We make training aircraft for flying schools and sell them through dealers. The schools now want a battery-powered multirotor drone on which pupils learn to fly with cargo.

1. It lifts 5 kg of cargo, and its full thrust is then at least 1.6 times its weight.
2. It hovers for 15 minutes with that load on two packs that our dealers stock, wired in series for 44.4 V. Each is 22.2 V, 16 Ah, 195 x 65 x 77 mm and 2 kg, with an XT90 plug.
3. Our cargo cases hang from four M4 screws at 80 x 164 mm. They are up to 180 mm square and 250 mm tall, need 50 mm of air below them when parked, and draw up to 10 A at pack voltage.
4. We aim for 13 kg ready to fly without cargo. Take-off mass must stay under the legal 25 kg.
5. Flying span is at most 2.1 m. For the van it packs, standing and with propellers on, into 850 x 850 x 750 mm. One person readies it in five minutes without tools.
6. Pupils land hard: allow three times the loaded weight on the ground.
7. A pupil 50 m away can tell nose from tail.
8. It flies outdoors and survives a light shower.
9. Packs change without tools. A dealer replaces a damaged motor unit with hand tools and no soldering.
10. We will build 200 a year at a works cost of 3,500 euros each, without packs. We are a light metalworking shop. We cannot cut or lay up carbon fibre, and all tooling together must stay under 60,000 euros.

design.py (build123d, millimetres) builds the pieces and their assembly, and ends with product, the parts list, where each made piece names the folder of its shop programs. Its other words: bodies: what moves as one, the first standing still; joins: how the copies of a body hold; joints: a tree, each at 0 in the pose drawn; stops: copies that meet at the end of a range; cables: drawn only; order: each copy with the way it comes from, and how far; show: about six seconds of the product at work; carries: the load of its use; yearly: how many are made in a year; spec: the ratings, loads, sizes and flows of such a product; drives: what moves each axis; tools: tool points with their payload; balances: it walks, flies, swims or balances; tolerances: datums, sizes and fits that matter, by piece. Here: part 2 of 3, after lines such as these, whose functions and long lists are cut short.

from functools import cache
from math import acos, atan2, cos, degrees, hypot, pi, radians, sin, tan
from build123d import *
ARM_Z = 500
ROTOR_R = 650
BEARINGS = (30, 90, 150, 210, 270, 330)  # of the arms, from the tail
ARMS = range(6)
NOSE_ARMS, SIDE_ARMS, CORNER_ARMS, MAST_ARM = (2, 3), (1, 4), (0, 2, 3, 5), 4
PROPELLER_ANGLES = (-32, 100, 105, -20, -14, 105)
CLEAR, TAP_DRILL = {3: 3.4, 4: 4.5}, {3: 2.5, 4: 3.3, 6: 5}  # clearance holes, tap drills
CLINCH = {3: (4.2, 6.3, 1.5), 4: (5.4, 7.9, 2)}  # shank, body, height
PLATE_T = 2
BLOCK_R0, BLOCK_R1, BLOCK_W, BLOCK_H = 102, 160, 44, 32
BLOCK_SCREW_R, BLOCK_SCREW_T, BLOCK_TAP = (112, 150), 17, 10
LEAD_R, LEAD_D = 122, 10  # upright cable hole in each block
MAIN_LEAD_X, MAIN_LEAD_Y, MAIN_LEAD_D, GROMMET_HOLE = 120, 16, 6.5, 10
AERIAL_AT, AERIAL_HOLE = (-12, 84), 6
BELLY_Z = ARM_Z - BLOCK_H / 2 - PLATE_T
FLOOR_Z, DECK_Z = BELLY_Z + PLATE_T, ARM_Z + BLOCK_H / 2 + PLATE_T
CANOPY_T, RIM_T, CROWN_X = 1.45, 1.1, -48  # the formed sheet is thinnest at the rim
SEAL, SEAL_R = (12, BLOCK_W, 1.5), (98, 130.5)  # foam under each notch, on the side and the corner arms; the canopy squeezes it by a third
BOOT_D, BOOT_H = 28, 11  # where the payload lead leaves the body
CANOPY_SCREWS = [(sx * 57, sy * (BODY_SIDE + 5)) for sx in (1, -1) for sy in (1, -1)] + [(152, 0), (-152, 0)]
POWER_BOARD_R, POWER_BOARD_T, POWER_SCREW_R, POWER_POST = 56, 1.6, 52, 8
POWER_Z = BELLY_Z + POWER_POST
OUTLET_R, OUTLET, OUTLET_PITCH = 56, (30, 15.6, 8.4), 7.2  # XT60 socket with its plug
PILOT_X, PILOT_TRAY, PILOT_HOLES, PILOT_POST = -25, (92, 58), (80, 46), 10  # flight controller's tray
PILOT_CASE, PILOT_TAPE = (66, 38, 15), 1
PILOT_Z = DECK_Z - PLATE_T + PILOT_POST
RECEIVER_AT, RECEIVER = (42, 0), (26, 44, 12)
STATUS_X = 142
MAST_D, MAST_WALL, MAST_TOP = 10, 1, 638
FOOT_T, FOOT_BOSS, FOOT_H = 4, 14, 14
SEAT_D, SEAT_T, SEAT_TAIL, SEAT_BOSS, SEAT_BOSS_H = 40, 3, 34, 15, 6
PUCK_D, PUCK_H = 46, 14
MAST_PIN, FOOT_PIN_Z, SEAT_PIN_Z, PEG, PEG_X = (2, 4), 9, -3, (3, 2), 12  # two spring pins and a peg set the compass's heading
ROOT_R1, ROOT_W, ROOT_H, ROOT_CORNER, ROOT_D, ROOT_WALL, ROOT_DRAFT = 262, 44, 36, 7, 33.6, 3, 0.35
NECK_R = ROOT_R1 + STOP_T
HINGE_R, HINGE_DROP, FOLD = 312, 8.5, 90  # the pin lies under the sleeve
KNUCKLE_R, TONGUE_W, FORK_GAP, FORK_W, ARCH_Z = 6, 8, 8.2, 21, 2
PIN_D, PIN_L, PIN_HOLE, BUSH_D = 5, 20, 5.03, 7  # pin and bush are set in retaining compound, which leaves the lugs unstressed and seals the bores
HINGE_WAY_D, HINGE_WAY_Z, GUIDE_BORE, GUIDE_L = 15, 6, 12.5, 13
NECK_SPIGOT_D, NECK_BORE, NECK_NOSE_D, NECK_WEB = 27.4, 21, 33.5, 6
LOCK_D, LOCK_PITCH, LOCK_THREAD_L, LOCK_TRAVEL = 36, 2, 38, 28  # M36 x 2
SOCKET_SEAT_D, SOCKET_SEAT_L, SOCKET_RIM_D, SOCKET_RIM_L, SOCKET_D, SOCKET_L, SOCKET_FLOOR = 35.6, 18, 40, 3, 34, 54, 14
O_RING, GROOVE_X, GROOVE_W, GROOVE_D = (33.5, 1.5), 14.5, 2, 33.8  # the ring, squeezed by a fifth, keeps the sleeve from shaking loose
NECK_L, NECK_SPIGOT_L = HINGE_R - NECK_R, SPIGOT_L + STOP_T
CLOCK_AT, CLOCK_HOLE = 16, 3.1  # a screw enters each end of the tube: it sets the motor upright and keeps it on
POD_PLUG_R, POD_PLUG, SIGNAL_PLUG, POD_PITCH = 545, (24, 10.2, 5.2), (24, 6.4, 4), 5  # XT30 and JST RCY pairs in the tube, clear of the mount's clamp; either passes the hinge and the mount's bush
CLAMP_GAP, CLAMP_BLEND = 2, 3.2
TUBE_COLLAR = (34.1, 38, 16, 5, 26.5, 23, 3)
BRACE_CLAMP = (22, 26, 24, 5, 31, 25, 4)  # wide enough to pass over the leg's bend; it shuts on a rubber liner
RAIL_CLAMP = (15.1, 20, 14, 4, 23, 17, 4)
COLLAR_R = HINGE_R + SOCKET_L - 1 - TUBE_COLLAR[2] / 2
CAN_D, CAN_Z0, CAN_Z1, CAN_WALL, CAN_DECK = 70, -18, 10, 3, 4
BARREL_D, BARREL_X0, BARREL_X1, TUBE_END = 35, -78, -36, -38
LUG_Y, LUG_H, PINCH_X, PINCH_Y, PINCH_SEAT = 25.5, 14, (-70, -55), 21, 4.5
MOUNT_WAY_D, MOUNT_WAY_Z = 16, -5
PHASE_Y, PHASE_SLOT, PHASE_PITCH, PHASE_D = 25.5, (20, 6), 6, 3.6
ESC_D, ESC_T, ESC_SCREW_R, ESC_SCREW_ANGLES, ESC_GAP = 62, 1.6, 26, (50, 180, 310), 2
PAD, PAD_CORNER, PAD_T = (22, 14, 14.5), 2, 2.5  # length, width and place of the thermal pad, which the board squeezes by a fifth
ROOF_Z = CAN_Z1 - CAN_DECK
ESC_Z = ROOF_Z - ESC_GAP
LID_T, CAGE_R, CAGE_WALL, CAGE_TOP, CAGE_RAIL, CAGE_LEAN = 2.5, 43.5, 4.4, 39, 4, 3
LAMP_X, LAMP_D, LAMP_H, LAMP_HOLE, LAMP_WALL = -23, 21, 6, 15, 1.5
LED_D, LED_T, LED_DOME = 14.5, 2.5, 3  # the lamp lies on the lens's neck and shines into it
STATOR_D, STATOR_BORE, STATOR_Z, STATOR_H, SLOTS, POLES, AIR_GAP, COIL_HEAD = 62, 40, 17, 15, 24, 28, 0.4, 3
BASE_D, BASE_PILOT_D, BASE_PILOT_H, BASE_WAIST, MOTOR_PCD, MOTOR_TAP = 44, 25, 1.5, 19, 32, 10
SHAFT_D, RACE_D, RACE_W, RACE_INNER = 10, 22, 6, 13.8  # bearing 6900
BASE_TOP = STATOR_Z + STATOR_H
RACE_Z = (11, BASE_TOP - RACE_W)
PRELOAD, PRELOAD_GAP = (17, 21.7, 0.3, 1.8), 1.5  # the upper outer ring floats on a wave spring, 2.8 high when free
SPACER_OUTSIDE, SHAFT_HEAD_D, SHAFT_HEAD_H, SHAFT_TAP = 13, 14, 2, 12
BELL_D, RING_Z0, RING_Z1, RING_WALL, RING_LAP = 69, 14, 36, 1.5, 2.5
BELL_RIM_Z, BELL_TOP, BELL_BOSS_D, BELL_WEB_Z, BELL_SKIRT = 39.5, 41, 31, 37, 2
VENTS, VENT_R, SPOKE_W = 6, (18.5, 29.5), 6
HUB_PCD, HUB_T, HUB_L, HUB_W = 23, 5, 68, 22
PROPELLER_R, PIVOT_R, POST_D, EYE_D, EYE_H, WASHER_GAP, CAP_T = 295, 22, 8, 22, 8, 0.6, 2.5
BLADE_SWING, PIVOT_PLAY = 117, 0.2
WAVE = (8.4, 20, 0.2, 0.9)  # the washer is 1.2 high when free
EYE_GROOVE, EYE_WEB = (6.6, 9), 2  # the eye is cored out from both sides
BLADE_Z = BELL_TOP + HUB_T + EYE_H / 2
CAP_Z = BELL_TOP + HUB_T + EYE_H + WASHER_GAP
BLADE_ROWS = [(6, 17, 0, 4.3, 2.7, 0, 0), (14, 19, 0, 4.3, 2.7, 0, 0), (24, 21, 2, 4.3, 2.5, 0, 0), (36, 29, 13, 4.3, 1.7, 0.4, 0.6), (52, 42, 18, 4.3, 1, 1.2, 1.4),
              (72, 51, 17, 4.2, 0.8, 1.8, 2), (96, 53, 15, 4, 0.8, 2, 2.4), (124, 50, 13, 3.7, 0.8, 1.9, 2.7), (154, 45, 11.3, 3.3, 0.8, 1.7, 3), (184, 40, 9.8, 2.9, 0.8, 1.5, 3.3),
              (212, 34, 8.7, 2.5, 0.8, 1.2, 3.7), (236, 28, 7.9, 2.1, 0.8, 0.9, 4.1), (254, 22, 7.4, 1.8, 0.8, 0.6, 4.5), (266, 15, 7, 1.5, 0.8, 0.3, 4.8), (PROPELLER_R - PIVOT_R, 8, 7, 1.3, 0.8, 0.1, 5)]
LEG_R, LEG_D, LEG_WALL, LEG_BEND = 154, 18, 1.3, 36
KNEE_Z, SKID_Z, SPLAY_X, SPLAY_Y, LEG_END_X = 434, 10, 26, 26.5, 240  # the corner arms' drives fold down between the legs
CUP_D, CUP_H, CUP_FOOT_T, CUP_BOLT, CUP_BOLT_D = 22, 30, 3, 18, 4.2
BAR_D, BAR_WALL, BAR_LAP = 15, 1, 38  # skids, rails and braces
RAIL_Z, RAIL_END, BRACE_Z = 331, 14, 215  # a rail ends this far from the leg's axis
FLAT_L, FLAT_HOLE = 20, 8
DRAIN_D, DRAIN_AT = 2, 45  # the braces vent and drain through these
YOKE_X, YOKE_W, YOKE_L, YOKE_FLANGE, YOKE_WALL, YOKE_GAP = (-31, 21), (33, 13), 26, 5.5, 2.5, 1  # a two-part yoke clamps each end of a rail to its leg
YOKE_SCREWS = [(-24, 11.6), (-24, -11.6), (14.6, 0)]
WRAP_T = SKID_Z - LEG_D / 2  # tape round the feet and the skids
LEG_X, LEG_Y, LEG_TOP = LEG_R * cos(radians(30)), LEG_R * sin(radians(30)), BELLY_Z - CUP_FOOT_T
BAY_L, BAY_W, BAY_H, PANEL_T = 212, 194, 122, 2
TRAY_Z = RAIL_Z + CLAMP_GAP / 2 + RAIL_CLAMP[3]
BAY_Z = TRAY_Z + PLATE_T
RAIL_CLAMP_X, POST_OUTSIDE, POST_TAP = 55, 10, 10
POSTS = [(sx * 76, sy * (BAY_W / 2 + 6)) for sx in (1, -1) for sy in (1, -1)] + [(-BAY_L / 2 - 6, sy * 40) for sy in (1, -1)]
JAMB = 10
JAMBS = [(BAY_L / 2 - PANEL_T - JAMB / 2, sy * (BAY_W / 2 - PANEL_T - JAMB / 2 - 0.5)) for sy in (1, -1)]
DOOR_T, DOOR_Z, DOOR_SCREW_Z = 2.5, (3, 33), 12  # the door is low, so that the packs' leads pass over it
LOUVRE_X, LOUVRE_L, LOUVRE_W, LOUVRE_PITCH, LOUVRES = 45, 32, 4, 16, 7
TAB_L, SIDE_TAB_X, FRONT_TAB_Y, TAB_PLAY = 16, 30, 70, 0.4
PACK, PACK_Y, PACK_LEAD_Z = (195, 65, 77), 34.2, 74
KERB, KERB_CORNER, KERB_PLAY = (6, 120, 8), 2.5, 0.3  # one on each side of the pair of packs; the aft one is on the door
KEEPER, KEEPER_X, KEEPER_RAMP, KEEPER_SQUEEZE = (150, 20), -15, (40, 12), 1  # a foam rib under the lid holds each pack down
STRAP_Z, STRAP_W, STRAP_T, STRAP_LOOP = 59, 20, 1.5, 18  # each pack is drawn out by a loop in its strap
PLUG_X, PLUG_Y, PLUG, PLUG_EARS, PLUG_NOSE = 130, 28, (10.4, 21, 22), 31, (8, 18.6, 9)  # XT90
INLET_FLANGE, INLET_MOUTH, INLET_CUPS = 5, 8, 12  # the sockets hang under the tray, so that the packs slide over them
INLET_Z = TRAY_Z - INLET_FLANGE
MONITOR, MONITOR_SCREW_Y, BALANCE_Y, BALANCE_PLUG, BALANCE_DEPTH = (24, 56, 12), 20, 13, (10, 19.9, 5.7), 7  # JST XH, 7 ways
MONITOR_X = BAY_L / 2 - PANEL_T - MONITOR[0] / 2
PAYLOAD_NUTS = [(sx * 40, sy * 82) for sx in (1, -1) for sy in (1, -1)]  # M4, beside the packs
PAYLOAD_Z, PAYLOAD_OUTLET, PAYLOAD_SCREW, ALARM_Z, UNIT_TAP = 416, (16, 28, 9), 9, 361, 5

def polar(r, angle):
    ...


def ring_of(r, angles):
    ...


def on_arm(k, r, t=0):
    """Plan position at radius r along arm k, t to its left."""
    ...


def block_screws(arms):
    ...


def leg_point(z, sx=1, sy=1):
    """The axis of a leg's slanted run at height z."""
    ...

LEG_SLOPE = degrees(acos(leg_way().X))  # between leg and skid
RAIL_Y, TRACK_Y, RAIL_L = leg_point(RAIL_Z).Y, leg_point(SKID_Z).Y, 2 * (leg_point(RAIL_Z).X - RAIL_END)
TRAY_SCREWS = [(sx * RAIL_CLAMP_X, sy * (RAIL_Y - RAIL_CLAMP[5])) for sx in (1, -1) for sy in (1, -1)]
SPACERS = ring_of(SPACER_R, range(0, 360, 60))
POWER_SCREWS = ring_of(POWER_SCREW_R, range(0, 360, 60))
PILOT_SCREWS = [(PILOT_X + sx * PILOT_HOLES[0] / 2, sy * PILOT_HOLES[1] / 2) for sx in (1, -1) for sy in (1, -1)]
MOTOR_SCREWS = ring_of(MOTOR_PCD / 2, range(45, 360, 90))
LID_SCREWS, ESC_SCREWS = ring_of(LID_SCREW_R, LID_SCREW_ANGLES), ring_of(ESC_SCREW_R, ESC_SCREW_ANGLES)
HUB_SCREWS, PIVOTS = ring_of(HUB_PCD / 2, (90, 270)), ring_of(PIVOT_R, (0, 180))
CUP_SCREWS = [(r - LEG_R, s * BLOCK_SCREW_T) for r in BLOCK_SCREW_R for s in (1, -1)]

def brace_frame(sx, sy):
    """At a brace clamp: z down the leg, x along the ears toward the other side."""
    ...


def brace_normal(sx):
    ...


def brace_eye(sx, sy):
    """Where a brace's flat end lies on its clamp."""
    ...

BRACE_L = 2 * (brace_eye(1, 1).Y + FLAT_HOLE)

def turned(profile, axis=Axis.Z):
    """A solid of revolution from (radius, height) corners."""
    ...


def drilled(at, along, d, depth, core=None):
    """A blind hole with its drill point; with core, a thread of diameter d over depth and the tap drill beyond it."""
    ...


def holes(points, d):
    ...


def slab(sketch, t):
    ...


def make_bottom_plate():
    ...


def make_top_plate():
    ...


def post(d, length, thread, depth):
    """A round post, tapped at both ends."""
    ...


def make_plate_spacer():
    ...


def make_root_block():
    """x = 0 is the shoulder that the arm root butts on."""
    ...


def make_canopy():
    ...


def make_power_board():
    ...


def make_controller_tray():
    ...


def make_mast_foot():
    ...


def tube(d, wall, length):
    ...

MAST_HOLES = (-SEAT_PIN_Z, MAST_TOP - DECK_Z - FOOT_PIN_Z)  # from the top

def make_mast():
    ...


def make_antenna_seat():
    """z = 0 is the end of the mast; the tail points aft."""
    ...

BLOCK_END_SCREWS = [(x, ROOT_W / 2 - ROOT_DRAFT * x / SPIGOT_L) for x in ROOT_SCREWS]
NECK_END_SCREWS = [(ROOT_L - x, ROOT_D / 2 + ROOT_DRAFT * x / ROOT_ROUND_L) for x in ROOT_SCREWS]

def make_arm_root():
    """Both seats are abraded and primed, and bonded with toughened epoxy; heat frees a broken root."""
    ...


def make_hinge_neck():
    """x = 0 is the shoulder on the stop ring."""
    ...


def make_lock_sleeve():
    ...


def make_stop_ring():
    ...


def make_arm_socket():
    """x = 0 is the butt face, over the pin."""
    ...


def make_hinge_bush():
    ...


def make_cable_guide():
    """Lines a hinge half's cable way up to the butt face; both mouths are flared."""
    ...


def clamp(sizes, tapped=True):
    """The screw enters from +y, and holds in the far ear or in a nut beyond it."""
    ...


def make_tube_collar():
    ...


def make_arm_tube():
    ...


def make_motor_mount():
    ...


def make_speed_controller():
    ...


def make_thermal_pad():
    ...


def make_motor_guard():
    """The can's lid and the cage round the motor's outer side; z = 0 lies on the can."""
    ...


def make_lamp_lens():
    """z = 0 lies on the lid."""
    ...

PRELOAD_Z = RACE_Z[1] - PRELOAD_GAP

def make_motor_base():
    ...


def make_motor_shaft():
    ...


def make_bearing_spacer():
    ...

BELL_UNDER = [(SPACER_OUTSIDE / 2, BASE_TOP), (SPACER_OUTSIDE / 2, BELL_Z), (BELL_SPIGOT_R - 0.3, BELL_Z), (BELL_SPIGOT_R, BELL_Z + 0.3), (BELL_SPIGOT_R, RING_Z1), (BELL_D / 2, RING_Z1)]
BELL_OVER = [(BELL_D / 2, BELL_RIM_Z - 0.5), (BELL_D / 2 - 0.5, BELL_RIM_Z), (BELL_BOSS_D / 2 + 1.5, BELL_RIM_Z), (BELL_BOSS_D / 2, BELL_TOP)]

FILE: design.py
def bell_vents():
    with BuildSketch() as vents:
        Circle(VENT_R[1])
        Circle(VENT_R[0], mode=Mode.SUBTRACT)
        with PolarLocations(VENT_R[0], VENTS, 90):
            Rectangle(2 * VENT_R[0], SPOKE_W, mode=Mode.SUBTRACT)
        fillet(vents.vertices(), 3.5)
    return vents.sketch


def make_motor_bell():
    blank, vents, taps = turned([(SHAFT_D / 2, BASE_TOP), *BELL_UNDER, *BELL_OVER, (SHAFT_D / 2 + 0.5, BELL_TOP), (SHAFT_D / 2, BELL_TOP - 0.5)]), bell_vents(), holes(HUB_SCREWS, 4)
    with BuildPart() as part:
        add(blank)
        with BuildSketch(Plane.XY.offset(BELL_WEB_Z)):
            Circle(BELL_D / 2 - RING_WALL - BELL_SKIRT)
            Circle(BELL_BOSS_D / 2, mode=Mode.SUBTRACT)
        extrude(amount=BASE_TOP - BELL_WEB_Z, mode=Mode.SUBTRACT)
        extrude(vents, BELL_TOP, dir=(0, 0, 1), mode=Mode.SUBTRACT)
        extrude(taps, BELL_TOP, mode=Mode.SUBTRACT)
    return part.part


def hub_outline():
    with BuildSketch() as outline:
        SlotOverall(HUB_L, HUB_W)
        Circle(BELL_BOSS_D / 2 + 1)
        fillet([v for v in outline.vertices() if abs(v.X) < BELL_BOSS_D / 2], 8)
    return outline.sketch


HUB_POST_H, HUB_TAP = CAP_Z - BELL_TOP - HUB_T, 4


def make_propeller_hub():
    """z = 0 lies on the bell."""
    outline, fixings, taps = hub_outline(), holes(HUB_SCREWS, CLEAR[4]), holes(PIVOTS, HUB_TAP)
    with BuildPart() as part:
        extrude(outline, HUB_T)
        with Locations(*[(x, y, HUB_T) for x, y in PIVOTS]):
            Cylinder((POST_D - PIVOT_PLAY) / 2, HUB_POST_H, align=(Align.CENTER, Align.CENTER, Align.MIN))
        chamfer(part.edges().group_by(Axis.Z)[-1], 0.4)
        Hole(SHAFT_HEAD_D / 2)
        extrude(fixings, HUB_T, mode=Mode.SUBTRACT)
        extrude(taps, HUB_T + HUB_POST_H, mode=Mode.SUBTRACT)
    return part.part


def hub_cap_sketch():
    fixings = holes(PIVOTS, CLEAR[4])
    with BuildSketch() as cap:
        SlotOverall(HUB_L, HUB_W)
        add(fixings, mode=Mode.SUBTRACT)
        with GridLocations(0, 2 * 24, 1, 2):  # the waist lets a key reach the hub screws
            Circle(18, mode=Mode.SUBTRACT)
    return cap.sketch


def make_hub_cap():
    return slab(hub_cap_sketch(), CAP_T)


CHORD_STEPS = (0, 0.04, 0.12, 0.25, 0.4, 0.55, 0.7, 0.85, 0.95, 1)


def blade_line(row, side, hand):
    """Points from the leading to the trailing edge: the back (side 1), the camber line (0) or the face (-1). Hand 1 turns anticlockwise."""
    x, chord, angle, thick, edge, camber, rise = row
    foil = min(camber, 1)  # 0 in the oval shank, 1 in the aerofoil
    lead, points = chord * (0.5 - 0.12 * foil), []
    for s in CHORD_STEPS:
        y, u = lead - chord * s, s ** (1 - 0.4 * foil)
        half = edge / 2 + (thick - edge) / 2 * 4 * u * (1 - u)
        points.append(Vector(x, hand * y, rise + y * tan(radians(angle)) + camber * (4 * s * (1 - s) - 0.6) + side * half))
    return points


def blade_wing(hand):
    sections = []
    for row in BLADE_ROWS:
        back, face = blade_line(row, 1, hand), blade_line(row, -1, hand)
        sections.append(Face(Wire([Edge.make_spline(back, parameters=CHORD_STEPS), Edge.make_line(back[-1], face[-1]), Edge.make_spline(face, parameters=CHORD_STEPS), Edge.make_line(face[0], back[0])])))
    with BuildPart() as wing:
        loft(sections)
    return wing.part


def blade(hand):
    """The pivot is the z axis. Blades are paired within 0.05 g and each rotor is balanced with its pair."""
    half, bore = EYE_H / 2, POST_D / 2
    wing = blade_wing(hand)
    eye = turned([(bore + 0.05, -half), (EYE_D / 2 - 0.8, -half), (EYE_D / 2, -1.4), (EYE_D / 2, 1.4), (EYE_D / 2 - 0.8, half), (bore + 0.05, half), (bore, 1.4), (bore, -1.4)])
    grooves = [turned([(EYE_GROOVE[0], s * half), (EYE_GROOVE[0] + 0.1, s * EYE_WEB / 2), (EYE_GROOVE[1] - 0.1, s * EYE_WEB / 2), (EYE_GROOVE[1], s * half)]) for s in (1, -1)]
    with BuildPart() as part:
        add([eye, wing])
        add(grooves, mode=Mode.SUBTRACT)
    return part.part


def make_anticlockwise_blade():
    return blade(1)


def make_clockwise_blade():
    return blade(-1)


# ================================================================ landing gear
def leg_corners(hand):
    """An aft leg's centre line from its top; hand 1 is starboard."""
    top = Vector(LEG_X, hand * LEG_Y, LEG_TOP)
    return [p - top for p in (top, leg_point(KNEE_Z, 1, hand), leg_point(SKID_Z, 1, hand), Vector(LEG_END_X, hand * TRACK_Y, SKID_Z))]


def leg(hand):
    with BuildPart() as part:
        with BuildLine() as path:
            FilletPolyline(*leg_corners(hand), radius=LEG_BEND)
        with BuildSketch():
            Circle(LEG_D / 2)
            Circle(LEG_D / 2 - LEG_WALL, mode=Mode.SUBTRACT)
        sweep(path=path.wire())
        with Locations(Plane((0, 0, CUP_FOOT_T - CUP_BOLT), z_dir=(*polar(1, hand * 30), 0))):
            Cylinder(CUP_BOLT_D / 2, 2 * LEG_D, mode=Mode.SUBTRACT)
    return part.part


def make_right_leg():
    return leg(1)


def make_left_leg():
    return leg(-1)


def rail_yoke(hand, hole):
    """The half of a yoke at +y (hand 1) or -y. The leg's axis passes through the origin and runs down toward +x; the rail comes from -x."""
    (x0, x1), (w0, w1) = YOKE_X, YOKE_W
    down_leg = Plane((0, 0, 0), z_dir=(cos(radians(LEG_SLOPE)), 0, -sin(radians(LEG_SLOPE))))
    with BuildPart() as part:
        with BuildSketch(Plane.XZ) as flange:
            Polygon((x0, -w0 / 2), (x1, -w1 / 2), (x1, w1 / 2), (x0, w0 / 2), align=None)
            fillet(flange.vertices(), 5)
        extrude(amount=YOKE_FLANGE, both=True)
        with Locations(down_leg):
            Cylinder(LEG_D / 2 + YOKE_WALL, YOKE_L)
        with Locations((x0 / 2, 0)):
            Cylinder(BAR_D / 2 + YOKE_WALL, -x0, rotation=(0, 90, 0))
        with Locations(down_leg):
            Cylinder(LEG_D / 2 + 0.05, 80, mode=Mode.SUBTRACT)
        with Locations((x0, 0)):
            Cylinder(BAR_D / 2 + 0.05, -2 * x0, rotation=(0, 90, 0), mode=Mode.SUBTRACT)
        with BuildSketch(Plane.XZ):
            with Locations(*YOKE_SCREWS):
                Circle(hole / 2)
        extrude(amount=LEG_D, both=True, mode=Mode.SUBTRACT)
        with Locations((0, -hand * (50 - YOKE_GAP / 2), 0)):
            Box(100, 100, 100, mode=Mode.SUBTRACT)
    return part.part


def make_rail_saddle():
    """The tapped half."""
    return rail_yoke(-1, 3)


def make_rail_cap():
    return rail_yoke(1, CLEAR[3])


SKID_L = 2 * (LEG_END_X + BAR_LAP)


def make_battery_rail():
    return tube(BAR_D, BAR_WALL, RAIL_L)


def make_skid():
    return tube(BAR_D, BAR_WALL, SKID_L)


def squashed(x, wide, thick):
    """A tube's outline at x, pressed to wide by thick."""
    r, straight = thick / 2, wide - thick
    quarter = [(straight / 2 + y, z) for y, z in ring_of(r, (0, 15, 30, 45))] + [(straight / 2 * f + r * cos(radians(a)), r * sin(radians(a))) for f, a in ((1, 60), (0.85, 70), (0.5, 80), (0, 90))]
    half = quarter + [(-y, z) for y, z in quarter[-2:0:-1]]
    angles = [0, 15, 30, 45, 60, 70, 80, 90, 100, 110, 120, 135, 150, 165]
    return Face(Wire(Edge.make_spline([Vector(x, s * y, s * z) for s in (1, -1) for y, z in half], periodic=True, parameters=angles + [a + 180 for a in angles] + [360])))


def make_cross_brace():
    """Along x, both ends pressed flat."""
    wide, run, bore = pi * (BAR_D - BAR_WALL) / 2 + BAR_WALL, 1.2 * BAR_D, BAR_D - 2 * BAR_WALL
    flat, slit = (wide, 2 * BAR_WALL), (wide - 2 * BAR_WALL, 0.3)
    skin = [(0, *flat), (FLAT_L, *flat), (FLAT_L + run, BAR_D, BAR_D), (BRACE_L - FLAT_L - run, BAR_D, BAR_D), (BRACE_L - FLAT_L, *flat), (BRACE_L, *flat)]
    room = [(FLAT_L + 0.5, *slit), (FLAT_L + run, bore, bore), (BRACE_L - FLAT_L - run, bore, bore), (BRACE_L - FLAT_L - 0.5, *slit)]
    with BuildPart() as part:
        loft([squashed(*row) for row in skin], ruled=True)
        loft([squashed(*row) for row in room], ruled=True, mode=Mode.SUBTRACT)
        with Locations((FLAT_HOLE, 0), (BRACE_L - FLAT_HOLE, 0)):
            Hole(CLEAR[4] / 2)
        with Locations((DRAIN_AT, 0), (BRACE_L - DRAIN_AT, 0)):
            Cylinder(DRAIN_D / 2, BAR_D, align=(Align.CENTER, Align.CENTER, Align.MAX), mode=Mode.SUBTRACT)
    return part.part


def make_brace_clamp():
    return clamp(BRACE_CLAMP)


def make_rail_clamp():
    return clamp(RAIL_CLAMP, tapped=False)


CUP_FOOT_X, CUP_BORE = (BLOCK_SCREW_R[0] - LEG_R - 5, CUP_D / 2 + 1), LEG_D + 0.2


def leg_socket_outline():
    with BuildSketch() as outline:
        Polygon((CUP_FOOT_X[0], -BLOCK_W / 2), (2, -BLOCK_W / 2), (CUP_FOOT_X[1], -8), (CUP_FOOT_X[1], 8), (2, BLOCK_W / 2), (CUP_FOOT_X[0], BLOCK_W / 2), align=None)
        fillet(outline.vertices(), 5)
    return outline.sketch


def make_leg_socket():
    """z = 0 lies on the bottom plate; the cup hangs below."""
    outline, fixings = leg_socket_outline(), holes(CUP_SCREWS, CLEAR[4])
    cup = turned([(0, 0), (0, -CUP_FOOT_T), (CUP_BORE / 2, -CUP_FOOT_T), (CUP_BORE / 2, 0.5 - CUP_H), (CUP_BORE / 2 + 0.5, -CUP_H), (CUP_D / 2, -CUP_H), (CUP_D / 2, 0)])
    with BuildPart() as part:
        extrude(outline, CUP_FOOT_T, dir=(0, 0, -1))
        add(cup)
        extrude(fixings, -CUP_FOOT_T, mode=Mode.SUBTRACT)
        with Locations((0, 0, -CUP_BOLT)):
            Cylinder(CUP_BOLT_D / 2, 2 * CUP_D, rotation=(0, 90, 0), mode=Mode.SUBTRACT)
    return part.part


# ================================================================ battery bay
KERB_X, KERB_Y = (PACK[0] + KERB[0]) / 2 + KERB_PLAY, PACK_Y + (PACK[1] + KERB[0]) / 2 + KERB_PLAY
PACK_Z, LID_Z, WALL_Z = BAY_Z + PANEL_T, BAY_Z + BAY_H, BAY_Z + BAY_H / 2 - 0.1
MONITOR_SCREWS = [(MONITOR_X - 6, s * MONITOR_SCREW_Y) for s in (1, -1)]


def tab_slots():
    with BuildSketch() as slots:
        with GridLocations(2 * SIDE_TAB_X, BAY_W - PANEL_T, 2, 2):
            Rectangle(TAB_L + TAB_PLAY, PANEL_T + TAB_PLAY)
        with Locations(*[(PANEL_T / 2 - BAY_L / 2, s * FRONT_TAB_Y) for s in (1, -1)]):
            Rectangle(PANEL_T + TAB_PLAY, TAB_L + TAB_PLAY)
    return slots.sketch


def bay_tray_sketch():
    plugs = [(PLUG_X, s * PLUG_Y) for s in (1, -1)]
    cut = [tab_slots(), holes(POSTS + JAMBS, CLEAR[4]), holes(TRAY_SCREWS + PAYLOAD_NUTS, CLINCH[4][0]), holes([(x, y + s * PLUG_EARS / 2) for x, y in plugs for s in (1, -1)], CLEAR[3])]
    with BuildSketch() as tray:
        with Locations((-6, 0)):
            RectangleRounded(BAY_L + 14, 2 * (TRAY_SCREWS[0][1] + 6), 12)
        with Locations((PLUG_X - 12, 0)):
            RectangleRounded(46, 2 * PLUG_Y + PLUG_EARS + 14, 8)
        add(cut, mode=Mode.SUBTRACT)
        with Locations(*plugs):
            Rectangle(PLUG[0] + 0.4, PLUG[1] + 0.4, mode=Mode.SUBTRACT)
        with GridLocations(140, 2 * PACK_Y, 2, 2):
            RectangleRounded(40, 44, 8, mode=Mode.SUBTRACT)
    return tray.sketch


def bay_lid_sketch():
    cut = [tab_slots(), holes(POSTS + JAMBS, CLEAR[4]), holes(MONITOR_SCREWS, CLEAR[3])]
    with BuildSketch() as lid:
        with Locations((-1, 0)):
            RectangleRounded(BAY_L + 4, BAY_W + 6, 3)
        with Locations(*POSTS[:4]):
            RectangleRounded(14, 13, 5)
        with Locations(*POSTS[4:]):
            RectangleRounded(13, 14, 5)
        add(cut, mode=Mode.SUBTRACT)
    return lid.sketch


def panel(width, tab_at):
    """A wall of the bay, y upward, with two tabs at top and bottom."""
    with BuildSketch() as wall:
        Rectangle(width, BAY_H - 0.2)
        with GridLocations(2 * tab_at, 0, 2, 1):
            Rectangle(TAB_L, BAY_H + 2 * PANEL_T - 0.2)
    return wall.sketch


def bay_side_sketch():
    blank = panel(BAY_L, SIDE_TAB_X)
    with BuildSketch() as wall:
        add(blank)
        with GridLocations(2 * LOUVRE_X, LOUVRE_PITCH, 2, LOUVRES):
            SlotOverall(LOUVRE_L, LOUVRE_W, mode=Mode.SUBTRACT)
        with Locations(*[(0, PAYLOAD_Z - WALL_Z + s * PAYLOAD_SCREW) for s in (1, -1)]):
            Circle(CLEAR[3] / 2, mode=Mode.SUBTRACT)
    return wall.sketch


def bay_front_sketch():
    return panel(BAY_W - 2 * PANEL_T - 0.4, FRONT_TAB_Y)


def bay_door_sketch():
    """y = 0 is the tray. Its slots open downward: the door lifts off its two thumb screws once they are slackened."""
    with BuildSketch() as door:
        with Locations((0, sum(DOOR_Z) / 2)):
            RectangleRounded(BAY_W - 2 * PANEL_T - 1, DOOR_Z[1] - DOOR_Z[0], 2)
        for _, y in JAMBS:
            with Locations((y, 0)):
                SlotCenterToCenter(2 * DOOR_SCREW_Z, CLEAR[3], rotation=90, mode=Mode.SUBTRACT)
    return door.sketch


def bay_floor_sketch():
    with BuildSketch() as floor:
        RectangleRounded(2 * KERB_X + KERB[0], 2 * KERB_Y + KERB[0], 3)
    return floor.sketch


def pack_stop_sketch():
    with BuildSketch() as stop:
        RectangleRounded(*KERB[:2], KERB_CORNER)
    return stop.sketch


def pack_keeper_sketch():
    """y = 0 lies on the lid; the ramp is at the aft end."""
    half, deep = KEEPER[0] / 2, LID_Z - PACK_Z - PACK[2] + KEEPER_SQUEEZE
    with BuildSketch() as keeper:
        Polygon((-half, 0), (-half, -deep), (half - KEEPER_RAMP[0], -deep), (half, KEEPER_RAMP[1] - deep), (half, 0), align=None)
    return keeper.sketch


def make_bay_tray():
    return slab(bay_tray_sketch(), PLATE_T)


def make_bay_lid():
    return slab(bay_lid_sketch(), PANEL_T)


def make_bay_side():
    return slab(bay_side_sketch(), PANEL_T)


def make_bay_front():
    return slab(bay_front_sketch(), PANEL_T)


def make_bay_door():
    return slab(bay_door_sketch(), DOOR_T)


def make_bay_floor():  # the packs slide on it
    return slab(bay_floor_sketch(), PANEL_T)


def make_pack_keeper():
    return slab(pack_keeper_sketch(), KEEPER[1])


def make_pack_stop():
    return slab(pack_stop_sketch(), KERB[2])


def make_bay_post():
    return post(POST_OUTSIDE, BAY_H, 4, POST_TAP)


JAMB_HOLES = (DOOR_SCREW_Z, BAY_H - DOOR_SCREW_Z)  # it fits either way up


def make_door_jamb():
    taps = [drilled((0, 0, z), (0, 0, way), 4, POST_TAP, TAP_DRILL[4]) for z, way in ((0, 1), (BAY_H, -1))]
    with BuildPart() as part:
        Box(JAMB, JAMB, BAY_H, align=(Align.CENTER, Align.CENTER, Align.MIN))
        add(taps, mode=Mode.SUBTRACT)
        with Locations(*[(0, 0, z) for z in JAMB_HOLES]):
            Cylinder(1.5, JAMB, rotation=(0, 90, 0), mode=Mode.SUBTRACT)
    return part.part


# ================================================================ bought parts
def keyed(profile, top, key, depth):
    """A screw with its hexagon socket."""
    blank = turned(profile)
    with BuildPart() as part:
        add(blank)
        with BuildSketch(Plane.XY.offset(top)):
            RegularPolygon(key / 2, 6, major_radius=False)
        extrude(amount=-depth, mode=Mode.SUBTRACT)
    return part.part


def shank(d, length):
    return [(0, -length), (0.38 * d, -length), (d / 2, 0.12 * d - length)]


@cache
def cap_screw(d, length):
    head, key = {3: (5.5, 2.5), 4: (7, 3)}[d]
    return keyed([*shank(d, length), (d / 2, 0), (head / 2, 0), (head / 2, 0.9 * d), (0.45 * head, d), (0, d)], d, key, 0.55 * d)


@cache
def button_screw(d, length):
    head, key = {3: (5.7, 2), 4: (7.6, 2.5), 6: (10.5, 4)}[d]
    return keyed([*shank(d, length), (d / 2, 0), (head / 2, 0), (head / 2, 0.08 * d), (0.42 * head, 0.3 * d), (0.25 * head, 0.55 * d), (0, 0.55 * d)], 0.55 * d, key, 0.35 * d)


def countersunk_screw(d, length):
    return keyed([*shank(d, length), (d / 2, -0.62 * d), (1.12 * d, 0), (0, 0)], 0, 2.5, 0.5 * d)


def thumb_screw():
    """DIN 653 M3 x 8."""
    return turned([*shank(3, 8), (1.5, 0), (5.7, 0), (6, 0.3), (6, 2.2), (5.7, 2.5), (0, 2.5)])


def lock_nut(d):
    flats, high = {3: (5.5, 4), 4: (7, 5)}[d]
    with BuildPart() as part:
        with BuildSketch():
            RegularPolygon(flats / 2, 6, major_radius=False)
        extrude(amount=0.8 * d)
        Cylinder(0.47 * flats, high, align=(Align.CENTER, Align.CENTER, Align.MIN))
        Hole(d / 2)
    return part.part


def washer(bore, outside, t):
    return turned([(bore / 2, 0), (outside / 2, 0), (outside / 2, t), (bore / 2, t)])


def wave_washer(bore, outside, t, high):
    """Three waves; z = 0 is its middle."""
    rims = [Edge.make_spline([Vector(*polar(d / 2, a), (high - t) / 2 * cos(radians(3 * a)) - t / 2) for a in range(0, 360, 15)], periodic=True, parameters=list(range(0, 361, 15))) for d in (bore, outside)]
    with BuildPart() as part:
        add(Solid.extrude(Face.make_surface_from_curves(*rims), (0, 0, t)))
    return part.part


def clinch_nut(d):
    neck, body, high = CLINCH[d]
    return turned([(d / 2, -0.9), (neck / 2, -0.9), (neck / 2, 0), (body / 2, 0), (body / 2, high), (d / 2, high)])


def dowel(d, length):
    return turned([(0, 0), (d / 2 - 0.5, 0), (d / 2, 0.5), (d / 2, length - 0.5), (d / 2 - 0.5, length), (0, length)])


def outer_ring():  # sealed on both sides; balls and seals are drawn with this ring
    return turned([(RACE_INNER / 2 + 0.3, 0), (RACE_D / 2 - 0.3, 0), (RACE_D / 2, 0.3), (RACE_D / 2, RACE_W - 0.3), (RACE_D / 2 - 0.3, RACE_W), (RACE_INNER / 2 + 0.3, RACE_W)])


def grommet(hole, bore):
    r = hole / 2
    return turned([(bore / 2, -1.5), (r + 2, -1.5), (r + 2, 0), (r, 0), (r, PLATE_T), (r + 2, PLATE_T), (r + 2, PLATE_T + 1.5), (bore / 2, PLATE_T + 1.5)])


def cable_bush(hole, bore, length):
    """A flanged rubber bush, 2.5% over its hole, that is pushed in from z = 0 upward."""
    r = 1.025 * hole / 2
    return turned([(bore / 2, -1), (r + 0.8, -1), (r + 0.8, 0), (r, 0), (r, length - 0.5), (r - 0.5, length), (bore / 2, length)])


def cable_boot(hole, bore, length):
    """A rubber bush whose wall the hole squeezes by a tenth, with a tapered boot below."""
    r = 1.055 * hole / 2
    return turned([(bore / 2, -BOOT_H), (r, -BOOT_H), (BOOT_D / 2, -3), (BOOT_D / 2, 0), (r, 0), (r, length - 0.5), (r - 0.5, length), (bore / 2, length)])


def lamp():
    """One power LED with its driver on a round board; it shines down from z = 0."""
    return turned([(0, -LED_DOME), (LED_DOME / 2, -LED_DOME), (LED_DOME, -LED_DOME / 2), (LED_DOME, 0), (LED_D / 2, 0), (LED_D / 2, LED_T), (0, LED_T)])


def phase_seal():
    """Sealant round the three phase wires keeps rain off the speed controller."""
    with BuildPart() as part:
        with BuildSketch():
            SlotOverall(*PHASE_SLOT)
            with GridLocations(PHASE_PITCH, 0, 3, 1):
                Circle(PHASE_D / 2, mode=Mode.SUBTRACT)
        extrude(amount=CAN_DECK)
    return part.part


def stator():
    """Laminated teeth, each with its coil."""
    with BuildPart() as part:
        with BuildSketch(Plane.XY.offset(STATOR_Z)):
            Circle(STATOR_D / 2)
            with PolarLocations(STATOR_D / 2 - 3, SLOTS, 180 / SLOTS):
                Rectangle(9, 1.6, mode=Mode.SUBTRACT)
            Circle(STATOR_BORE / 2, mode=Mode.SUBTRACT)
        extrude(amount=STATOR_H)
        with BuildSketch(Plane.YZ.offset(BASE_D / 2 + 1)):
            with Locations((0, STATOR_Z + STATOR_H / 2)):
                SlotOverall(STATOR_H + 2 * COIL_HEAD, 5.2, rotation=90)
        coil = extrude(amount=6.5, mode=Mode.PRIVATE)
        with PolarLocations(0, SLOTS):
            add(coil)
    return part.part


def magnet_ring():
    """A steel sleeve with its magnets."""
    inside = BELL_D / 2 - RING_WALL
    with BuildPart() as part:
        with BuildSketch(Plane.XY.offset(STATOR_Z)):
            Circle(inside)
            Circle(STATOR_D / 2 + AIR_GAP, mode=Mode.SUBTRACT)
            with PolarLocations(inside, POLES):
                Rectangle(6, 1.4, mode=Mode.SUBTRACT)
        extrude(amount=STATOR_H)
        with BuildSketch(Plane.XY.offset(RING_Z0)):
            Circle(BELL_D / 2)
            Circle(inside, mode=Mode.SUBTRACT)
        extrude(amount=RING_Z1 - RING_Z0)
    return part.part


def case(sizes, edge):
    """A bought unit's housing, standing on z = 0."""
    with BuildPart() as part:
        with BuildSketch():
            RectangleRounded(*sizes[:2], 1.5 * edge)
        extrude(amount=sizes[2])
        fillet(part.faces().sort_by(Axis.Z)[-1].edges(), edge)
    return part.part


def screwed_case(sizes, edge, screws):
    """A housing with M3 nuts in its underside."""
    housing, nuts = case(sizes, edge), holes(screws, 3)
    with BuildPart() as part:
        add(housing)
        extrude(nuts, UNIT_TAP, mode=Mode.SUBTRACT)
    return part.part


MONITOR_NUTS, OUTLET_NUTS = [(x - MONITOR_X, y) for x, y in MONITOR_SCREWS], [(0, s * PAYLOAD_SCREW) for s in (1, -1)]


def cell_monitor():
    """The balance sockets face +x."""
    housing = screwed_case(MONITOR, 1, MONITOR_NUTS)
    with BuildPart() as part:
        add(housing)
        with Locations(*[(MONITOR[0] / 2, s * BALANCE_Y, MONITOR[2] / 2) for s in (1, -1)]):
            Box(2 * BALANCE_DEPTH, BALANCE_PLUG[1], BALANCE_PLUG[2] - 0.06, mode=Mode.SUBTRACT)  # a tight push fit
    return part.part


def flight_controller():
    housing = case((*PILOT_CASE[:2], PILOT_CASE[2] + PILOT_TAPE), 2)
    with BuildPart() as part:
        add(housing)
        with Locations((0, 0, 8)):
            with GridLocations(9, PILOT_CASE[1], 6, 2):  # keyed sockets along both sides
                Box(7, 6, 4, mode=Mode.SUBTRACT)
    return part.part


def antenna():
    with BuildPart() as part:
        with BuildSketch(Plane.XZ) as half:
            Polygon((0, 0), (SEAT_D / 2, 0), (PUCK_D / 2, 7), (PUCK_D / 2 - 5, PUCK_H), (0, PUCK_H), align=None)
            fillet(half.vertices().sort_by(Axis.X)[-1], 5)
            fillet(half.vertices().group_by(Axis.Y)[-1].sort_by(Axis.X)[-1], 7)
        revolve(axis=Axis.Z)
        with Locations((PEG_X, 0)):
            Cylinder(PEG[0] / 2 + 0.15, PEG[1] + 0.5, align=(Align.CENTER, Align.CENTER, Align.MIN), mode=Mode.SUBTRACT)
    return part.part


def battery_pack():
    with BuildPart() as part:
        Box(*PACK, align=(Align.CENTER, Align.CENTER, Align.MIN))
        fillet(part.edges().filter_by(Axis.X), 4)
    return part.part


def strap():
    """Round a pack's sides and ends, with a finger loop sewn on aft; z = 0 is its middle."""
    with BuildPart() as part:
        with BuildSketch():
            with Locations(((PACK[0] + STRAP_LOOP) / 2 + STRAP_T, 0)):
                RectangleRounded(STRAP_LOOP + 2 * STRAP_T, 2 * STRAP_LOOP, 6)
                RectangleRounded(STRAP_LOOP, 2 * (STRAP_LOOP - STRAP_T), 6 - STRAP_T, mode=Mode.SUBTRACT)
            RectangleRounded(PACK[0] + 2 * STRAP_T, PACK[1] + 2 * STRAP_T, STRAP_T)
            Rectangle(*PACK[:2], mode=Mode.SUBTRACT)
        extrude(amount=STRAP_W / 2, both=True)
    return part.part


def panel_plug():
    """XT90 for panel mounting: the flange stands on z = 0, the solder cups point down, the ears hold M3 brass nuts."""
    with BuildPart() as part:
        with BuildSketch():
            SlotOverall(PLUG_EARS + 8, PLUG[0] + 2, rotation=90)
            with GridLocations(0, PLUG_EARS, 1, 2):
                Circle(1.5, mode=Mode.SUBTRACT)
        extrude(amount=INLET_FLANGE)
        with BuildSketch(Plane.XY.offset(-INLET_CUPS)):
            RectangleRounded(*PLUG[:2], 2)
        extrude(amount=INLET_CUPS + INLET_MOUTH)
        with BuildSketch(Plane.XY.offset(INLET_MOUTH)):
            RectangleRounded(*PLUG_NOSE[:2], 1)
        extrude(amount=-PLUG_NOSE[2], mode=Mode.SUBTRACT)
    return part.part


def pack_plug():
    """z = 0 lies on the panel connector's mouth."""
    grip = case(PLUG, 1.2)
    with BuildPart() as part:
        add(grip)
        with BuildSketch():
            RectangleRounded(PLUG_NOSE[0] + 0.06, PLUG_NOSE[1], 1)  # a tight push fit
        extrude(amount=-PLUG_NOSE[2])
    return part.part


def foot_wrap():
    """Rubber tape round a leg's lower bend; x = 0 is the leg's end, y points up the side frame."""
    turn = 180 - LEG_SLOPE
    run = leg_point(SKID_Z).X - LEG_BEND * tan(radians(turn / 2)) - LEG_END_X
    with BuildPart() as part:
        with BuildLine() as path:
            Line((0, 0), (run, 0))
            JernArc((run, 0), (1, 0), LEG_BEND, turn - 16)
        with BuildSketch(Plane.YZ):
            Circle(LEG_D / 2 + WRAP_T)
            Circle(LEG_D / 2 + 0.03, mode=Mode.SUBTRACT)
        sweep(path=path.wire())
    return part.part


# ================================================================ places
UP, DOWN = Vector(0, 0, 1), Vector(0, 0, -1)
FLIP = Rot(180, 0, 0)
CORNERS = [(1, -1), (-1, -1), (1, 1), (-1, 1)]  # the legs: red aft, red front, green aft, green front
BLACK_ARMS = [k for k in ARMS if k not in NOSE_ARMS]


def facing(at, way):
    """A place whose z axis points along way."""
    return Plane(at, z_dir=way).location

def arm(k, r=0, t=0, z=0):
    return Rot(0, 0, BEARINGS[k]) * Pos(r, t, ARM_Z + z)


def pod(k, x=0, y=0, z=0):
    return arm(k, ROTOR_R + x, y, z)


def rotor(k, x=0, y=0, z=0):
    return pod(k) * Rot(0, 0, PROPELLER_ANGLES[k] - BEARINGS[k]) * Pos(x, y, z)


def blade_place(k, i):
    return rotor(k) * Rot(0, 0, 180 * i) * Pos(PIVOT_R, 0, BLADE_Z)


def side_up(sy):
    """Up along a side frame."""
    return Vector(0, -sy * sin(radians(SPLAY_Y)), cos(radians(SPLAY_Y)))


def in_side(x, z, sx, sy):
    """In a side frame at height z: x points outward along it, z up the frame."""
    return Plane((sx * x, leg_point(z, sx, sy).Y, z), x_dir=(sx, 0, 0), z_dir=side_up(sy)).location


def leg_place(sx, sy):
    return Pos(sx * LEG_X, sy * LEG_Y, LEG_TOP) * Rot(0, 0, 90 - 90 * sx)


def brace_clamp_place(sx, sy):
    frame = brace_frame(sx, sy)
    return frame.location * (Rot(0, 0, 0) if frame.y_dir.dot(brace_normal(sx)) > 0 else FLIP)


def rail_clamp_place(x, y):
    """The ears point inward and the screw enters from below."""
    sy = 1 if y > 0 else -1
    return Plane((x, sy * RAIL_Y, RAIL_Z), x_dir=(0, -sy, 0), z_dir=(sy, 0, 0)).location


if __name__ == "__main__":
    block, root, neck, sleeve, socket, bush = make_root_block(), make_arm_root(), make_hinge_neck(), make_lock_sleeve(), make_arm_socket(), make_hinge_bush()
    collar, arm_tube, mount, controller, pad, guard, lens = make_tube_collar(), make_arm_tube(), make_motor_mount(), make_speed_controller(), make_thermal_pad(), make_motor_guard(), make_lamp_lens()
    base, shaft, race_spacer, bell, hub, hub_cap = make_motor_base(), make_motor_shaft(), make_bearing_spacer(), make_motor_bell(), make_propeller_hub(), make_hub_cap()
    stop_ring, blades = make_stop_ring(), (make_anticlockwise_blade(), make_clockwise_blade())
    left_leg, right_leg, cup, rail, skid, brace = make_left_leg(), make_right_leg(), make_leg_socket(), make_battery_rail(), make_skid(), make_cross_brace()
    saddle, rail_cap = make_rail_saddle(), make_rail_cap()
    spacer, brace_clamp, rail_clamp, bay_post, jamb, bay_side = make_plate_spacer(), make_brace_clamp(), make_rail_clamp(), make_bay_post(), make_door_jamb(), make_bay_side()
    winding, magnets, inner, outer, pin = stator(), magnet_ring(), washer(SHAFT_D, RACE_INNER, RACE_W), outer_ring(), dowel(PIN_D, PIN_L)
    end_washer, spring, motor_screw, door_screw = washer(6.4, 12, 1.6), wave_washer(*WAVE), countersunk_screw(4, 12), thumb_screw()
    nut4, clinch3, clinch4, power_post, pilot_post = lock_nut(4), clinch_nut(3), clinch_nut(4), washer(3, 4.2, POWER_POST), washer(3, 4.2, PILOT_POST)
    wrap, lead_grommet, pack, band, inlet, plug, outlet = foot_wrap(), grommet(GROMMET_HOLE, 7), battery_pack(), strap(), panel_plug(), pack_plug(), case(OUTLET, 1)
    lead_grip, way_bush = cable_bush(NECK_BORE, 8.6, 7), cable_bush(MOUNT_WAY_D, 13, 5)
    liner, pack_stop, friction_ring, sealant = washer(LEG_D + 0.06, BRACE_CLAMP[0], BRACE_CLAMP[2]), make_pack_stop(), Torus(sum(O_RING) / 2, O_RING[1] / 2), phase_seal()
    guide, preload, led, mast_pin, seal, keeper = make_cable_guide(), wave_washer(*PRELOAD), lamp(), washer(1.2, *MAST_PIN), Box(*SEAL), make_pack_keeper()
    pod_plug, signal_plug, balance_plug, skid_wrap = case(POD_PLUG, 0.8), case(SIGNAL_PLUG, 0.5), Box(*BALANCE_PLUG), washer(BAR_D + 0.06, BAR_D + 2 * WRAP_T, 2 * LEG_END_X)
    SIDES = (-1, 1)
    mast_place = Pos(*on_arm(MAST_ARM, LEAD_R))
    plain_tops = [p for p in block_screws(ARMS) if p not in block_screws([MAST_ARM])[:2]]
    kerbs = [Pos(-KERB_X, 0, PACK_Z), *(Pos(0, s * KERB_Y, PACK_Z) * Rot(0, 0, 90) for s in SIDES), Pos(BAY_L / 2 - PANEL_T - KERB[0] / 2, 0, BAY_Z + (sum(DOOR_Z) - KERB[2]) / 2)]
    upright = Rot(90, 0, 0)

    assembly = Compound(children=[
        Pos(0, 0, BELLY_Z) * make_bottom_plate(),  # Bottom plate-1
        Pos(0, 0, DECK_Z - PLATE_T) * make_top_plate(),  # Top plate-1
        Pos(0, 0, FLOOR_Z) * make_canopy(),  # Canopy-1
        *[Pos(x, y, BELLY_Z) * FLIP * clinch3 for x, y in CANOPY_SCREWS],  # Canopy nut
        *[Pos(x, y, FLOOR_Z + RIM_T) * button_screw(3, 6) for x, y in CANOPY_SCREWS],  # Canopy screw, nylon patch
        *[arm(k, SEAL_R[k in CORNER_ARMS], 0, DECK_Z + SEAL[2] / 2 - ARM_Z) * seal for k in ARMS],  # Canopy seal
        *[Pos(x, y, FLOOR_Z) * spacer for x, y in SPACERS],  # Plate spacer
        *[place * button_screw(3, 8) for place in [Pos(x, y, BELLY_Z) * FLIP for x, y in SPACERS] + [Pos(x, y, DECK_Z) for x, y in SPACERS]],  # Spacer screw, thread lock
        *[Pos(x, y, BELLY_Z) * FLIP * button_screw(4, 10) for x, y in block_screws(SIDE_ARMS)],  # Bottom screw, thread lock
        *[Pos(x, y, DECK_Z) * button_screw(4, 10) for x, y in plain_tops],  # Top screw, thread lock
        *[Pos(MAIN_LEAD_X, s * MAIN_LEAD_Y, BELLY_Z) * lead_grommet for s in SIDES],  # Grommet
        Pos(*AERIAL_AT, BELLY_Z) * grommet(AERIAL_HOLE, 2),  # Aerial grommet-1
        mast_place * Pos(0, 0, BELLY_Z) * cable_boot(LEAD_D, 5.2, 6),  # Payload lead bush-1
        *[Pos(x, y, BELLY_Z) * power_post for x, y in POWER_SCREWS],  # Board standoff
        Pos(0, 0, POWER_Z) * make_power_board(),  # Power board-1
        *[Pos(x, y, POWER_Z + POWER_BOARD_T) * button_screw(3, 6) for x, y in POWER_SCREWS],  # Board screw, thread lock
        *[arm(k, OUTLET_R, 0, POWER_Z + POWER_BOARD_T - ARM_Z) * outlet for k in ARMS],  # Arm plug
        *[Pos(x, y, DECK_Z - PLATE_T) * pilot_post for x, y in PILOT_SCREWS],  # Tray standoff
        Pos(PILOT_X, 0, PILOT_Z) * make_controller_tray(),  # Controller tray-1
        *[Pos(x, y, PILOT_Z + PANEL_T) * button_screw(3, 8) for x, y in PILOT_SCREWS],  # Controller tray screw, thread lock
        Pos(PILOT_X, 0, PILOT_Z + PANEL_T) * flight_controller(),  # Flight controller-1
        Pos(*RECEIVER_AT, DECK_Z) * case(RECEIVER, 1.5),  # Radio receiver-1
        Pos(STATUS_X - 2, 0, BELLY_Z) * FLIP * case((14, 14, 9), 2),  # Status lamp-1
        arm(MAST_ARM, LEAD_R, 0, DECK_Z - ARM_Z) * make_mast_foot(),  # Mast foot-1
        mast_place * Pos(0, 0, DECK_Z) * cable_bush(MAST_D - 2 * MAST_WALL, 3.2, 6),  # Antenna lead bush-1
        *[Pos(x, y, DECK_Z + FOOT_T) * button_screw(4, 12) for x, y in block_screws([MAST_ARM])[:2]],  # Mast screw, thread lock
        mast_place * Pos(0, 0, MAST_TOP) * Rot(0, 90, 0) * make_mast(),  # Mast-1
        mast_place * Pos(0, 0, MAST_TOP) * make_antenna_seat(),  # Antenna seat-1
        *[mast_place * Pos(FOOT_BOSS / 2 - MAST_PIN[1], 0, MAST_TOP - x) * Rot(0, 90, 0) * mast_pin for x in MAST_HOLES],  # Mast pin
        mast_place * Pos(0, 0, MAST_TOP + SEAT_T) * antenna(),  # Satellite antenna-1

        *[arm(k, BLOCK_R1) * block for k in CORNER_ARMS],  # Corner block
        *[arm(k, BLOCK_R1) * block for k in SIDE_ARMS],  # Side block
        *[arm(k, BLOCK_R1) * root for k in BLACK_ARMS],  # Arm root
        *[arm(k, BLOCK_R1) * root for k in NOSE_ARMS],  # Red arm root
        *[arm(k, BLOCK_R1 + x, s * (t + 0.03)) * Rot(-90 * s, 0, 0) * button_screw(3, 8) for k in ARMS for x, t in BLOCK_END_SCREWS for s in SIDES],  # Root screw, thread lock
        *[arm(k, BLOCK_R1 + x, s * (t + 0.03)) * Rot(-90 * s, 0, 0) * button_screw(3, 6) for k in ARMS for x, t in NECK_END_SCREWS for s in SIDES],  # Neck screw, thread lock
        *[arm(k, ROOT_R1) * Rot(0, 90, 0) * stop_ring for k in ARMS],  # Stop ring
        *[arm(k, NECK_R) * neck for k in ARMS],  # Hinge neck
        *[arm(k, NECK_R - NECK_SPIGOT_L) * Rot(0, 90, 0) * lead_grip for k in ARMS],  # Cable grip bush
        *[arm(k, NECK_R + LOCK_TRAVEL) * sleeve for k in ARMS],  # Lock sleeve
        *[arm(k, HINGE_R, PIN_L / 2, -HINGE_DROP) * upright * pin for k in ARMS],  # Hinge pin
        *[arm(k, HINGE_R, TONGUE_W / 2, -HINGE_DROP) * upright * bush for k in ARMS],  # Hinge bush
        *[arm(k, HINGE_R) * socket for k in ARMS],  # Arm socket
        *[arm(k, HINGE_R + s * (GUIDE_L + 0.3), 0, HINGE_WAY_Z) * Rot(0, -90 * s, 0) * guide for k in ARMS for s in SIDES],  # Cable guide
        *[arm(k, HINGE_R + GROOVE_X) * Rot(0, 90, 0) * friction_ring for k in ARMS],  # Sleeve O-ring
        *[arm(k, COLLAR_R) * Rot(0, 90, 0) * collar for k in ARMS],  # Tube collar
        *[arm(k, COLLAR_R, CLAMP_GAP / 2 + TUBE_COLLAR[3], -TUBE_COLLAR[5]) * Rot(-90, 0, 0) * cap_screw(3, 12) for k in ARMS],  # Collar screw, thread lock
        *[arm(k, HINGE_R + SOCKET_FLOOR) * arm_tube for k in BLACK_ARMS],  # Arm tube
        *[arm(k, HINGE_R + SOCKET_FLOOR) * arm_tube for k in NOSE_ARMS],  # Red arm tube
        *[arm(k, r, 0, d / 2) * button_screw(3, 4) for k in ARMS for r, d in ((HINGE_R + SOCKET_FLOOR + CLOCK_AT, SOCKET_D), (ROTOR_R + TUBE_END - CLOCK_AT, BARREL_D))],  # Tube screw, thread lock
        *[arm(k, POD_PLUG_R) * pod_plug for k in ARMS],  # Pod plug
        *[arm(k, POD_PLUG_R, 0, -1) * FLIP * signal_plug for k in ARMS],  # Pod signal plug
        *[pod(k) * mount for k in ARMS],  # Motor mount
        *[pod(k, TUBE_END, 0, MOUNT_WAY_Z) * Rot(0, 90, 0) * way_bush for k in ARMS],  # Mount bush
        *[pod(k, x, PINCH_Y, PINCH_SEAT) * cap_screw(3, 12) for k in ARMS for x in PINCH_X],  # Pinch screw, thread lock
        *[pod(k, 0, PAD[2], ROOF_Z - PAD_T) * pad for k in ARMS],  # Thermal pad
        *[pod(k, 0, PHASE_Y, ROOF_Z) * sealant for k in ARMS],  # Phase wire sealant
        *[pod(k, z=ESC_Z) * FLIP * controller for k in ARMS],  # Speed controller
        *[pod(k, x, y, ESC_Z - ESC_T) * FLIP * button_screw(3, 6) for k in ARMS for x, y in ESC_SCREWS],  # Controller screw, thread lock
        *[pod(k, z=CAN_Z0) * guard for k in ARMS],  # Motor guard
        *[pod(k, x, y, CAN_Z0 - LID_T) * FLIP * button_screw(3, 8) for k in ARMS for x, y in LID_SCREWS],  # Guard screw, thread lock
        *[pod(k, LAMP_X, 0, CAN_Z0 - LID_T) * lens for k in BLACK_ARMS],  # Green lens
        *[pod(k, LAMP_X, 0, CAN_Z0 - LID_T) * lens for k in NOSE_ARMS],  # Red lens
        *[pod(k, LAMP_X, 0, CAN_Z0) * led for k in BLACK_ARMS],  # Green lamp
        *[pod(k, LAMP_X, 0, CAN_Z0) * led for k in NOSE_ARMS],  # Red lamp

        *[pod(k) * base for k in ARMS],  # Motor base
        *[pod(k, x, y, ROOF_Z) * FLIP * motor_screw for k in ARMS for x, y in MOTOR_SCREWS],  # Motor screw, thread lock
        *[pod(k) * winding for k in ARMS],  # Motor stator
        *[pod(k, z=z) * outer for k in ARMS for z in RACE_Z],  # Bearing outer ring
        *[pod(k, z=z) * inner for k in ARMS for z in RACE_Z],  # Bearing inner ring
        *[pod(k, z=RACE_Z[0] + RACE_W) * race_spacer for k in ARMS],  # Bearing spacer
        *[pod(k, z=PRELOAD_Z + PRELOAD_GAP / 2) * preload for k in ARMS],  # Preload washer
        *[pod(k) * shaft for k in ARMS],  # Motor shaft
        *[pod(k, z=RACE_Z[0]) * FLIP * end_washer for k in ARMS],  # Shaft washer
        *[pod(k, z=RACE_Z[0] - 1.6) * FLIP * button_screw(6, 12) for k in ARMS],  # Shaft screw, thread lock
        *[rotor(k) * bell for k in ARMS],  # Motor bell
        *[rotor(k) * magnets for k in ARMS],  # Motor rotor
        *[rotor(k, z=BELL_TOP) * hub for k in ARMS],  # Propeller hub
        *[rotor(k, x, y, BELL_TOP + HUB_T) * cap_screw(4, 12) for k in ARMS for x, y in HUB_SCREWS],  # Hub screw, thread lock
        *[blade_place(k, i) * blades[0] for k in ARMS[0::2] for i in (0, 1)],  # Anticlockwise propeller blade
        *[blade_place(k, i) * blades[1] for k in ARMS[1::2] for i in (0, 1)],  # Clockwise propeller blade
        *[rotor(k, x, y, CAP_Z - WASHER_GAP / 2) * spring for k in ARMS for x, y in PIVOTS],  # Wave washer
        *[rotor(k, z=CAP_Z) * hub_cap for k in ARMS],  # Hub cap
        *[rotor(k, x, y, CAP_Z + CAP_T) * button_screw(4, 12) for k in ARMS for x, y in PIVOTS],  # Pivot screw, thread lock

        *[arm(k, LEG_R, 0, BELLY_Z - ARM_Z) * cup for k in CORNER_ARMS],  # Leg socket
        *[Pos(x, y, LEG_TOP) * FLIP * button_screw(4, 12) for x, y in block_screws(CORNER_ARMS)],  # Socket screw, thread lock
        *[arm(k, LEG_R - CUP_D / 2, 0, BELLY_Z - CUP_BOLT - ARM_Z) * Rot(0, -90, 0) * button_screw(4, 30) for k in CORNER_ARMS],  # Leg bolt
        *[arm(k, LEG_R + CUP_D / 2, 0, BELLY_Z - CUP_BOLT - ARM_Z) * Rot(0, 90, 0) * nut4 for k in CORNER_ARMS],  # Leg nut
        leg_place(1, -1) * left_leg,  # Red aft leg-1
        leg_place(-1, -1) * right_leg,  # Red front leg-1
        leg_place(1, 1) * right_leg,  # Green aft leg-1
        leg_place(-1, 1) * left_leg,  # Green front leg-1
        *[in_side(-RAIL_L / 2, RAIL_Z, 1, s) * rail for s in SIDES],  # Battery rail
        *[in_side(RAIL_L / 2 + RAIL_END, RAIL_Z, *c) * saddle for c in CORNERS],  # Rail saddle
        *[in_side(RAIL_L / 2 + RAIL_END, RAIL_Z, *c) * rail_cap for c in CORNERS],  # Rail cap
        *[in_side(RAIL_L / 2 + RAIL_END, RAIL_Z, *c) * Pos(x, YOKE_FLANGE, z) * Rot(-90, 0, 0) * cap_screw(3, 12) for c in CORNERS for x, z in YOKE_SCREWS],  # Yoke screw, thread lock
        *[in_side(-SKID_L / 2, SKID_Z, 1, s) * skid for s in SIDES],  # Skid
        *[in_side(LEG_END_X, SKID_Z, *c) * upright * wrap for c in CORNERS],  # Foot wrap
        *[in_side(-LEG_END_X, SKID_Z, 1, s) * Rot(0, 90, 0) * skid_wrap for s in SIDES],  # Skid wrap
        *[brace_clamp_place(*c) * Pos(0, 0, -BRACE_CLAMP[2] / 2) * liner for c in CORNERS],  # Brace liner
        *[brace_clamp_place(*c) * brace_clamp for c in CORNERS],  # Brace clamp
        *[Plane(brace_eye(s, -1) + brace_normal(s) * BAR_WALL, x_dir=(0, 1, 0), z_dir=brace_normal(s)).location * Pos(-FLAT_HOLE, 0) * brace for s in (1, -1)],  # Cross brace
        *[facing(brace_eye(*c) + brace_normal(c[0]) * 2 * BAR_WALL, brace_normal(c[0])) * cap_screw(4, 14) for c in CORNERS],  # Brace screw, thread lock

        *[rail_clamp_place(x, y) * rail_clamp for x, y in TRAY_SCREWS],  # Rail clamp
        *[Pos(x, y, 2 * RAIL_Z - TRAY_Z) * FLIP * cap_screw(4, 16) for x, y in TRAY_SCREWS],  # Tray screw, thread lock
        *[Pos(x, y, BAY_Z) * clinch4 for x, y in TRAY_SCREWS],  # Tray nut
        *[Pos(x, y, BAY_Z) * clinch4 for x, y in PAYLOAD_NUTS],  # Payload nut
        Pos(0, 0, TRAY_Z) * make_bay_tray(),  # Bay tray-1
        Pos(0, 0, LID_Z) * make_bay_lid(),  # Bay lid-1
        *[Pos(0, s * (BAY_W - PANEL_T) / 2 + PANEL_T / 2, WALL_Z) * upright * bay_side for s in SIDES],  # Bay side
        Plane.YZ.offset(-BAY_L / 2).location * Pos(0, WALL_Z) * make_bay_front(),  # Bay front-1
        Plane.YZ.offset(BAY_L / 2 - PANEL_T).location * Pos(0, BAY_Z) * make_bay_door(),  # Bay door-1
        *[Pos(x, y, BAY_Z) * bay_post for x, y in POSTS],  # Bay post
        *[Pos(x, y, BAY_Z) * jamb for x, y in JAMBS],  # Door jamb
        *[place * button_screw(4, 10) for place in [Pos(x, y, TRAY_Z) * FLIP for x, y in POSTS + JAMBS] + [Pos(x, y, LID_Z + PANEL_T) for x, y in POSTS + JAMBS]],  # Post screw, thread lock
        *[facing((BAY_L / 2 - PANEL_T + DOOR_T, y, BAY_Z + DOOR_SCREW_Z), (1, 0, 0)) * door_screw for _, y in JAMBS],  # Door screw, nylon patch
        Pos(0, 0, BAY_Z) * make_bay_floor(),  # Bay floor-1
        *[place * pack_stop for place in kerbs],  # Pack stop
        *[Pos(KEEPER_X, s * PACK_Y + KEEPER[1] / 2, LID_Z) * upright * keeper for s in SIDES],  # Pack keeper
        *[Pos(0, s * PACK_Y, PACK_Z) * pack for s in SIDES],  # Battery pack
        *[Pos(0, s * PACK_Y, BAY_Z + STRAP_Z) * band for s in SIDES],  # Battery strap
        *[Pos(PLUG_X, s * PLUG_Y, INLET_Z) * inlet for s in SIDES],  # Main socket
        *[Pos(PLUG_X, s * PLUG_Y + t * PLUG_EARS / 2, BAY_Z) * button_screw(3, 6) for s in SIDES for t in SIDES],  # Main socket screw, thread lock
        *[Pos(PLUG_X, s * PLUG_Y, INLET_Z + INLET_MOUTH) * plug for s in SIDES],  # Pack plug
        Pos(MONITOR_X, 0, LID_Z) * FLIP * cell_monitor(),  # Cell monitor-1
        *[Pos(x, y, LID_Z + PANEL_T) * button_screw(3, 6) for x, y in MONITOR_SCREWS],  # Monitor screw, nylon patch
        *[Pos(MONITOR_X + (MONITOR[0] + BALANCE_PLUG[0]) / 2 - BALANCE_DEPTH, s * BALANCE_Y, LID_Z - MONITOR[2] / 2) * balance_plug for s in SIDES],  # Balance plug
